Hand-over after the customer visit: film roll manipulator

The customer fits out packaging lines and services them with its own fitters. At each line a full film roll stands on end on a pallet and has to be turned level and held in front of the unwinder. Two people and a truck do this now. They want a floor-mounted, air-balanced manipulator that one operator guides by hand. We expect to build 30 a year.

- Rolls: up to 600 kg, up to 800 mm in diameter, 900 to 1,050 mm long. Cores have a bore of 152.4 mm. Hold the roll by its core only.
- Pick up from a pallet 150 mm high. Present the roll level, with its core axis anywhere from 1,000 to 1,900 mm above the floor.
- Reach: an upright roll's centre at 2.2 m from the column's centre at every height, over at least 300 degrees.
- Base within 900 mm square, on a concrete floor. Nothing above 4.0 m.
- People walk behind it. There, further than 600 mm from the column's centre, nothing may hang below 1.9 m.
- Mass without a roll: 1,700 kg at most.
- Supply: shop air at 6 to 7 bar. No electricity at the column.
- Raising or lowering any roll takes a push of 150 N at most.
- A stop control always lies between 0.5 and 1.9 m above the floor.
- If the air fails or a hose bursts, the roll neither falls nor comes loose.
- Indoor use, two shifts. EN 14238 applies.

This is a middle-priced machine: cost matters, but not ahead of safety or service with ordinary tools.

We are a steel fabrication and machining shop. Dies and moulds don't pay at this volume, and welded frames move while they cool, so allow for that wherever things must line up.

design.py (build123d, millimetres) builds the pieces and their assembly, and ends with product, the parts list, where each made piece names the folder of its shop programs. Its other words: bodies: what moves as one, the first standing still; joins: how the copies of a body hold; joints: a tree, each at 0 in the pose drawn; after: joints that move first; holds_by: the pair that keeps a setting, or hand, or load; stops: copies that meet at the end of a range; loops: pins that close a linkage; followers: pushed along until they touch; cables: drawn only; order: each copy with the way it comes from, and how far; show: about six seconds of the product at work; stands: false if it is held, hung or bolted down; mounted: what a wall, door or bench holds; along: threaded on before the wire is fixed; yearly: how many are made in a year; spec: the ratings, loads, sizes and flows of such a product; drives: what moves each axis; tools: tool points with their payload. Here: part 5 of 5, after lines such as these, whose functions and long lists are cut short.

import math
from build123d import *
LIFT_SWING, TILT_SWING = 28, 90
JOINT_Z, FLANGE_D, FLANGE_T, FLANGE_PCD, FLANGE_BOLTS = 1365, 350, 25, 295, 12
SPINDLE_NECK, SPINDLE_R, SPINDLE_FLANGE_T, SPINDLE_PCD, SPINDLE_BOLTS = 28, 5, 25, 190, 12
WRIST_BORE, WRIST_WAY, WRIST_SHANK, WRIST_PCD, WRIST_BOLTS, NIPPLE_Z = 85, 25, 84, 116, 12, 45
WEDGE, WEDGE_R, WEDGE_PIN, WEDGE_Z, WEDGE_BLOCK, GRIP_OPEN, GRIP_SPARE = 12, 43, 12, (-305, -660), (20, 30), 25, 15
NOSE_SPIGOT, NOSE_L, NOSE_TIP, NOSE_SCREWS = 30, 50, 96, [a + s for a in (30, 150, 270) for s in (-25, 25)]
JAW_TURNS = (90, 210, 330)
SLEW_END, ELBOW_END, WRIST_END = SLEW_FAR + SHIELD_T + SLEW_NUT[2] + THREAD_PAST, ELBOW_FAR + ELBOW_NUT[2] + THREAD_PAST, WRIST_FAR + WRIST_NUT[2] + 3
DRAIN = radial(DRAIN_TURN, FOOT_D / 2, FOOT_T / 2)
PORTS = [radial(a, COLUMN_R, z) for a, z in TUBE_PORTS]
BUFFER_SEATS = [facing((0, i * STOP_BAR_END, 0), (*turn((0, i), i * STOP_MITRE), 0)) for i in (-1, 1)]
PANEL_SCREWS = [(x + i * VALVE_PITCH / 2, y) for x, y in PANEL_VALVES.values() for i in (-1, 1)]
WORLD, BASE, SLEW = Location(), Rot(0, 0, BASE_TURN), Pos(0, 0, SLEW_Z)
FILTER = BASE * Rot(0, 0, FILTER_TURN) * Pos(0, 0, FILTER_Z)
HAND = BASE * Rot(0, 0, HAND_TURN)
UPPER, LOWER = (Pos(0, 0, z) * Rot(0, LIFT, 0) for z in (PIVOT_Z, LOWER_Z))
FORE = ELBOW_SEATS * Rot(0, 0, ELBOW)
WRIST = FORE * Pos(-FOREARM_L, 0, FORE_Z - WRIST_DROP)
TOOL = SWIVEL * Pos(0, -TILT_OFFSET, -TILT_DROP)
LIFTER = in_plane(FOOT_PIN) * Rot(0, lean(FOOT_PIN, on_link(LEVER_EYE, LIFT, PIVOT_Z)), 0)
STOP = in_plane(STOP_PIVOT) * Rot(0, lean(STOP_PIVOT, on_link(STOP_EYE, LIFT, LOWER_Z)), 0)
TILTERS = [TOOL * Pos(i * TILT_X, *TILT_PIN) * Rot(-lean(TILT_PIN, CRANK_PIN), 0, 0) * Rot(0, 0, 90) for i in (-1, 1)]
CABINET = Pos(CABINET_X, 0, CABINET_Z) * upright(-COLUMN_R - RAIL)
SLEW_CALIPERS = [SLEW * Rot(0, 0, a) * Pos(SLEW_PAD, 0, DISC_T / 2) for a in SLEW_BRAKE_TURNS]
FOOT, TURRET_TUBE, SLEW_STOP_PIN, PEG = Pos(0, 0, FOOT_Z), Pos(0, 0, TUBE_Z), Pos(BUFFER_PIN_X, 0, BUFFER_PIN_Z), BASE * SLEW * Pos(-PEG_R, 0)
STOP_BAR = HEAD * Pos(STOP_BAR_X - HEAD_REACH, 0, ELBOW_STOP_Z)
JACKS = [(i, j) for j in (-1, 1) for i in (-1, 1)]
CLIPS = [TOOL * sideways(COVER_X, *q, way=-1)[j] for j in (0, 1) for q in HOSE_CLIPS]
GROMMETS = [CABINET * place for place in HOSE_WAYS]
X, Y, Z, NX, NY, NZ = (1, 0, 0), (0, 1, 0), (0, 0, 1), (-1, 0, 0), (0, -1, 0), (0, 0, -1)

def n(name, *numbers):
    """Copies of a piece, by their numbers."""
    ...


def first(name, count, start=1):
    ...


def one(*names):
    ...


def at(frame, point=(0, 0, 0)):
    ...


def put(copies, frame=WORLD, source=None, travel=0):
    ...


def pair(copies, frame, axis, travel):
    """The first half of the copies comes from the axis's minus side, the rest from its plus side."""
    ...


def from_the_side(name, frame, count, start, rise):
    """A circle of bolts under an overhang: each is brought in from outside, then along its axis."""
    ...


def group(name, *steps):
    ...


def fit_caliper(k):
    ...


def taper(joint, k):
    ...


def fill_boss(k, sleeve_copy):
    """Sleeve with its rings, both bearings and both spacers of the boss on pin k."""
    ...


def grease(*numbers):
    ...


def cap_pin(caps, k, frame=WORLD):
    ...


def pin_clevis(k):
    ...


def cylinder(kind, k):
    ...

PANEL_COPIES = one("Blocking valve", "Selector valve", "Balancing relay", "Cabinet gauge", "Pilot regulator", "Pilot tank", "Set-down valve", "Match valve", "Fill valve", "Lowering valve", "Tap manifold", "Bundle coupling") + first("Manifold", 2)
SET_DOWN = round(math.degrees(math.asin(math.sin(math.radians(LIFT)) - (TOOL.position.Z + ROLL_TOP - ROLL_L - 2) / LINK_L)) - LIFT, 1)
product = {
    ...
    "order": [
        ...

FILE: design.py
        group("turret", put(one("Reservoir tube")), put(one("Turret foot"), WORLD, NZ, 60), put(one("Reservoir lid"), WORLD, Z, 40), put(one("Fork beam"), WORLD, Z, 40), *pair(first("Fork cheek", 2), WORLD, Y, 60),
              put(first("Fork knee", 4), WORLD, Z, 700), *pair(first("Jack block", 4), WORLD, Y, 40), put(first("Stop arm", 2), WORLD, NX, 100), put(one("Valve bracket"), WORLD, Z, 60),
              put(one("Outrigger"), WORLD, X, 120), *pair(first("Cylinder lug", 2), WORLD, Y, 40), *pair(first("Buffer bracket", 2), WORLD, Y, 40),
              put(first("Cabinet rail", 2), WORLD, NY, 120), *(put(n("Slew brake bracket", k + 1), place, X, 100) for k, place in enumerate(SLEW_CALIPERS)),
              put(["@slew spindle"], WORLD, NZ, 60), put(first("Spindle bolt", SPINDLE_BOLTS), WORLD, NZ, 70),
              put(one("Slew stop lug"), WORLD, NZ, 100), put(first("Slew buffer", 2), WORLD, NZ, 100), put(one("Buffer pin"), WORLD, Y, 420), *pair(n("Pin shim", 6, 7), WORLD, Y, 20), *pair(n("Circlip", 6, 7), WORLD, Y, 20),
              put(["@slew housing"], WORLD, NZ, 320), put(taper("Slew", 2), WORLD, NZ, 100), put(one("Grease shield"), WORLD, NZ, 60), put(one("Slew locknut"), WORLD, NZ, 60),
              put(one("Air swivel"), WORLD, NZ, 40), *fit_caliper(1), *fit_caliper(4), put(one("Bottom valve", "Bottom valve plunger"), WORLD, Z, 80), put(first("Bottom valve screw, thread lock", 2), WORLD, NY, 30),
              *(put(one(name), place, Z, 80) for name, place in zip(("Outlet fitting", "Safety valve", "Drain cock"), (*PORTS, DRAIN)))),
        put(["@turret"], WORLD, Z, 200), *from_the_side("Flange bolt", BASE, FLANGE_BOLTS, 0, 85), *from_the_side("Flange nut", BASE, FLANGE_BOLTS, 0, -40),
        put(one("Filter regulator"), FILTER, NY, 100), put(first("Filter screw", 2), FILTER, Y, 60), put(one("Column grommet"), FILTER, X, 40), put(one("Air plug"), WORLD, Z, 50),
        put(one("Hand hole cover"), HAND, X, 60), put(first("Hand hole screw", 2), HAND, X, 30),
        group("lower link", put(n("Link tube", 2)), put(n("Root boss", 2), LOWER, X, 80), put(n("Head boss", 2), LOWER, NX, 80), put(first("Stop rod lug", 2), LOWER, NZ, 40), *fill_boss(3, "Root sleeve-2"), *fill_boss(4, "Head sleeve-2")),
        group("upper link", put(n("Link tube", 1)), put(n("Root boss", 1), UPPER, X, 80), put(n("Head boss", 1), UPPER, NX, 80), *pair(first("Lever plate", 2), WORLD, Y, 100), *fill_boss(1, "Root sleeve-1"), *fill_boss(2, "Head sleeve-1"),
              *pair(first("Tail plate", 2), WORLD, Y, 100), put(one("Tail lug"), WORLD, NY, 320), put(one("Tail tie"), UPPER, NZ, 200), *pair(first("Tie screw, thread lock", 2), WORLD, Y, 80), put(one("Tail strap"), UPPER, NZ, 60),
              put(first("Strap bolt", 2), UPPER, Z, 200)),
        put(["@lower link"], WORLD, NX, 300), put(["@upper link"], WORLD, Z, 300), *pair(first("Levelling bar", 2), WORLD, Y, 60), put(first("Root pin", 2), WORLD, NY, 480),
        *cap_pin(n("Root pin cap", 1, 2), 1), *cap_pin(n("Root pin cap", 3, 4), 2),
        *(group(f"jack {k}", put(n("Jack screw", k)), put(n("Jack nut", k), WORLD, (-JACKS[k - 1][0], 0, 0), 90)) for k in (1, 2, 3, 4)), *(put([f"@jack {k}"], WORLD, (JACKS[k - 1][0], 0, 0), 90) for k in (1, 2, 3, 4)),
        group("head", put(one("Head floor")), put(one("Head bulkhead"), WORLD, Z, 40), put(one("Head roof"), WORLD, Z, 40), *pair(first("Head side", 2), WORLD, Y, 60), put(one("Elbow stop"), WORLD, NX, 60),
              put(one("Elbow housing"), WORLD, Z, 280), *(put(n("Elbow buffer", k + 1), STOP_BAR * seat, Z, 40) for k, seat in enumerate(BUFFER_SEATS)), *grease(5, 6),
              put(taper("Elbow", 1), WORLD, Z, 250), put(one("Elbow seal"), WORLD, Z, 220), put(one("Elbow brake disc"), WORLD, Z, 220), put(first("Disc screw", 6), WORLD, Z, 60)),
        put(["@head"], WORLD, NX, 200), put(first("Head pin", 2), WORLD, NY, 300), *cap_pin(n("Head pin cap", 1, 2), 3), *cap_pin(n("Head pin cap", 3, 4), 4),
        put(one("Speed limiter barrel", "Speed limiter rod"), LIFTER, Z, 1200), put(n("Spindle spacer", 1, 2), WORLD, Z, 300), put(n("Spindle spacer", 3, 4), WORLD, X, 150),
        put(n("Cross spindle", 1), WORLD, NY, 380), put(n("Spindle set screw", 1, 2), UPPER, X, 40), put(n("Cross spindle", 2), WORLD, NY, 380), put(n("Spindle set screw", 3, 4), WORLD, Z, 40),
        *pair(n("Spindle collar", 1, 3, 2, 4), WORLD, Y, 80),
        *(group(f"lift cylinder {k}", put(n("Rod eye", k)), put(n("Eye bush", k), WORLD, NY, 60), put(cylinder("Lift", k), LIFTER, NZ, 60)) for k in (1, 2)), *pair(["@lift cylinder 1", "@lift cylinder 2"], WORLD, Y, 250),
        *cap_pin(n("Spindle cap", 1, 2), 5), *cap_pin(n("Spindle cap", 3, 4), 6),
        group("stop block", put(one("Stop block")), *pair([f"{name}-{k}" for k in (2, 1) for name in ("Lift buffer", "Lift buffer plate")], STOP, Z, 30), put(one("Lift brake"), STOP, X, 80)),
        group("stop rod", put(one("Stop rod")), put(n("Stop collar", 1), STOP, Z, 70), put(one("Rod end"), STOP, Z, 60), put(["@stop block"], STOP, NZ, 320), put(n("Stop collar", 2), STOP, NZ, 60), put(one("Stop nut"), STOP, NZ, 40)),
        put(["@stop rod"], STOP, NZ, 100), *pin_clevis(1), *pair(first("Shoulder screw", 2), WORLD, Y, 60),
        group("forearm", put(one("Forearm tube")), put(one("Forearm hub"), FORE, X, 40), put(one("Wrist neck"), WORLD, NZ, 150), put(one("Forearm cap"), FORE, NX, 40), put(one("Elbow brake bracket"), FORE, X, 60),
              put(one("Elbow spindle"), WORLD, NZ, 150)),
        put(["@forearm"], WORLD, Z, 400), put(taper("Elbow", 2), WORLD, NZ, 100), put(one("Elbow locknut"), WORLD, NZ, 60), put(one("Elbow end cap"), WORLD, NZ, 30), *fit_caliper(2),
        *(put(n("Counterweight", k + 1), UPPER, v, 400) for k, v in enumerate((Z, NZ, X, X)) if k != 3), put(n("Counterweight", 4), UPPER, Z, 300), *pair(first("End weight", 8), WORLD, Y, 80), *pair(first("Weight screw", 8), WORLD, Y, 120),
        group("wrist", put(one("Wrist body")), put(taper("Wrist", 1), WORLD, NZ, 60), put(one("Wrist seal"), WORLD, NZ, 40), put(one("Wrist brake disc"), WORLD, NZ, 40), put(first("Wrist disc screw", 6), WORLD, NZ, 40), *grease(1, 2)),
        group("driver", put(one("Driver rod")), put(n("Wedge nut", 8), WORLD, Z, 60), put(n("Wedge nut", 7), WORLD, NZ, 80), put(n("Spider", 3), WORLD, NZ, 70), put(n("Wedge nut", 6), WORLD, NZ, 50)),
        group("jaws", put(one("Mandrel nose")), put(one("Wedge post"), WORLD, Z, 60), *(put(n(*c), WORLD, Z, 500) for c in (("Wedge nut", 1), ("Wedge nut", 2), ("Spider", 1), ("Wedge nut", 3), ("Wedge nut", 4), ("Spider", 2), ("Wedge nut", 5))),
              *(group(f"jaw {k + 1}", put(n("Jaw", k + 1)), put(n("Wedge block", 2 * k + 1, 2 * k + 2), TOOL * Rot(0, 0, a), Y, 30)) for k, a in enumerate(JAW_TURNS)),
              *(step for k, a in enumerate(JAW_TURNS) for step in (put([f"@jaw {k + 1}"], TOOL * Rot(0, 0, a), X, 60), put(n("Wedge pin", k + 1, k + 4), TOOL * Rot(0, 0, a), Y, 90))),
              put(["@driver"], WORLD, Z, 80), *(put(n("Wedge pin", k + 7), TOOL * Rot(0, 0, a), Y, 90) for k, a in enumerate(JAW_TURNS))),
        group("yoke", put(one("Yoke hub")), *pair(first("Yoke shaft", 2), TOOL, X, 60), *pair(n("Crank", 2, 3), TOOL, X, 140), *pair(n("Crank", 1, 4), TOOL, X, 100), put(first("Yoke rib", 2), WORLD, Z, 60),
              put(one("Mandrel tube"), WORLD, NZ, 40), put(one("Mandrel collar"), WORLD, NZ, 700), put(one("Roll feeler"), WORLD, Z, 40), put(["@jaws"], WORLD, NZ, 860),
              *(put(n("Nose screw", k + 1), TOOL * Rot(0, 0, a), X, 50) for k, a in enumerate(NOSE_SCREWS)),
              put(cylinder("Grip", 1), WORLD, Z, 80), put(first("Grip cylinder screw", 4), WORLD, Z, 150)),
        *(group(f"tilt cylinder {k}", put(cylinder("Tilt", k)), put(n("Rod end", k + 1), TILTERS[0], Z, 60)) for k in (1, 2)),
        group("console", put(one("Console")), put(first("Console regulator", 2), TOOL, Y, 60), put(n("Panel nut", 1, 2), TOOL, NY, 60), put(one("Console gauge"), TOOL, NY, 60), put(n("Panel nut", 3), TOOL, Y, 50),
              put(one("Tilt valve", "Grip valve") + first("Terminal strip", 2), WORLD, NZ, 160), put(first("Console valve screw, thread lock", 8), WORLD, Z, 30),
              put(one("Interlock block"), WORLD, NZ, 100), put(n("Console valve screw, thread lock", 9, 10), TOOL, NX, 30)),
        *(group(f"handle {k}", put(one(name)), put(n("Handle foot", k), TOOL, Y, 40), put(n("Handle stay", k), WORLD, NZ, 560), put(n("Handle plug", k), WORLD, NZ, 40)) for k, name in ((1, "Left handle"), (2, "Right handle"))),
        *(group(f"cover {k}", put(one(name)), put(n("Hose clip", 2 * k - 1, 2 * k), CLIPS[2 * k - 1], NZ, 30), put(n("Clip screw", 2 * k - 1, 2 * k), CLIPS[2 * k - 1], Z, 30)) for k, name in ((1, "Left cover"), (2, "Right cover"))),
        group("tool", put(one("Crossbeam")), put(one("Spine"), WORLD, Z, 40), *pair(first("Saddle", 2), TOOL, X, 330), *pair(first("Beam diaphragm", 2), TOOL, X, 60), *pair(first("Beam cap", 2), TOOL, X, 30),
              put(first("Tilt lug", 4), WORLD, NZ, 40), put(first("Leg", 2), WORLD, NZ, 40), *pair(first("Tilt boss", 2), TOOL, X, 80), put(first("Stay ledge", 2), TOOL, NY, 60),
              put(one("Stem sleeve"), WORLD, Z, 160), *pair(first("Spine cap", 2), TOOL, Y, 60), put(one("Wrist brake bracket"), TOOL, NX, 60), *pair(n("Tilt bush", 2, 1), TOOL, X, 80), *grease(7, 8),
              put(one("Wrist shaft"), WORLD, Z, 180), put(one("Stem locknut"), WORLD, NZ, 40),
              put(["@wrist"], WORLD, Z, 160), put(taper("Wrist", 2), WORLD, Z, 60), put(one("Wrist locknut"), WORLD, Z, 40), put(one("Rotary union rotor", "Rotary union stator"), WORLD, Z, 40), *fit_caliper(3),
              put(["@yoke"], WORLD, NZ, 300), put(first("Yoke shim", 2), WORLD, NZ, 80), *pair(first("Trunnion", 2), TOOL, X, 140), *pair(first("Trunnion screw", 2), TOOL, X, 170),
              put(["@tilt cylinder 1"], TOOL, Y, 300), put(["@tilt cylinder 2"], TOOL, Y, 300), *(step for k in (2, 3, 4, 5) for step in pin_clevis(k)),
              put(["@cover 1"], TOOL, NY, 300), put(["@cover 2"], TOOL, NY, 300), *pair(first("Cover screw", 8), TOOL, X, 50), put(["@console"], TOOL, NY, 340), put(first("Console screw, thread lock", 2), WORLD, Z, 30),
              put(["@handle 1"], TOOL, NY, 150), put(["@handle 2"], TOOL, NY, 150), put(first("Handle screw", 4), TOOL, NY, 60), put(first("Stay screw", 4), WORLD, NZ, 60),
              put(first("Grip button", 2) + first("Stop button", 2) + one("Lever valve", "Brake lever valve", "Load lever valve", "Hold button"), TOOL, NY, 100),
              put(first("Button screw, thread lock", 10), TOOL, NX, 70), put(first("Button screw, thread lock", 6, 11), TOOL, X, 70)),
        put(["@tool"], WORLD, NZ, 200), *from_the_side("Wrist washer", WRIST, WRIST_BOLTS, 180 / WRIST_BOLTS, 5), *from_the_side("Wrist bolt", WRIST, WRIST_BOLTS, 180 / WRIST_BOLTS, 37),
        put(one("Union set screw"), WRIST, Y, 60), put(one("Union lock nut"), WRIST, Y, 60), put(one("Neck grommet"), WORLD, Z, 40),
        group("cabinet", put(one("Cabinet")), put(one("Lock keeper"), CABINET, Z, 40), *(put(n("Grommet", k + 1), g, Z, 30) for k, g in enumerate(GROMMETS))),
        put(["@cabinet"], CABINET, Z, 250), put(one("Valve panel"), CABINET, Z, 220), put(first("Cabinet screw", 4), CABINET, Z, 220),
        put(PANEL_COPIES, CABINET, Z, 220), put(first("Valve screw", len(PANEL_SCREWS)), CABINET, Z, 220),
        group("door", put(one("Cabinet door")), put(one("Window"), CABINET, NZ, 40), put(one("Door lock"), CABINET, Z, 40), put(first("Lock screw", 2), CABINET, NZ, 40), put(one("Door lock cam"), CABINET, NZ, 40)),
        {"put": ["@door"], "path": [[18, 0, 0], [0, -80, 0]]}, *(put(n("Cabinet hinge leaf", k) + n("Door hinge leaf", k), CABINET, X, 200) for k in (1, 2)), put(first("Hinge screw", 8), CABINET, X, 200),
        put(one("Film roll"), WORLD, NZ, 720),
    ],
    "show": [
        {"move": {"lift": 8, "slew": 25, "elbow": -25}, "seconds": 1},
        {"move": {"tilt": TILT_SWING, "wrist": 60}, "seconds": 1.5},
        {"move": {"tilt": 0, "slew": -30, "elbow": 70, "wrist": 110}, "seconds": 1.5},
        {"move": {"lift": SET_DOWN}, "seconds": 1},
        {"move": {"grip": -GRIP_OPEN}, "seconds": 0.5},
        {"move": {"grip": 0}, "seconds": 0.5},
        {"move": {"lift": 0, "slew": 0, "elbow": 0, "wrist": 0}, "seconds": 1.5},
    ],
    "stands": False,
    "mounted": one("Base plate") + first("Anchor stud", 12),
    "spec": {
        "grams": 1300000,
        "loads": [{"in": "Reservoir tube-1", "bar": 8}],
        "flows": [{"of": "air", "bar": 7, "in": at(SLEW, (0, 0, -SLEW_END - 56)), "out": at(TURRET_TUBE * PORTS[0], (0, 0, 18)), "bore": 10}],
    },
}
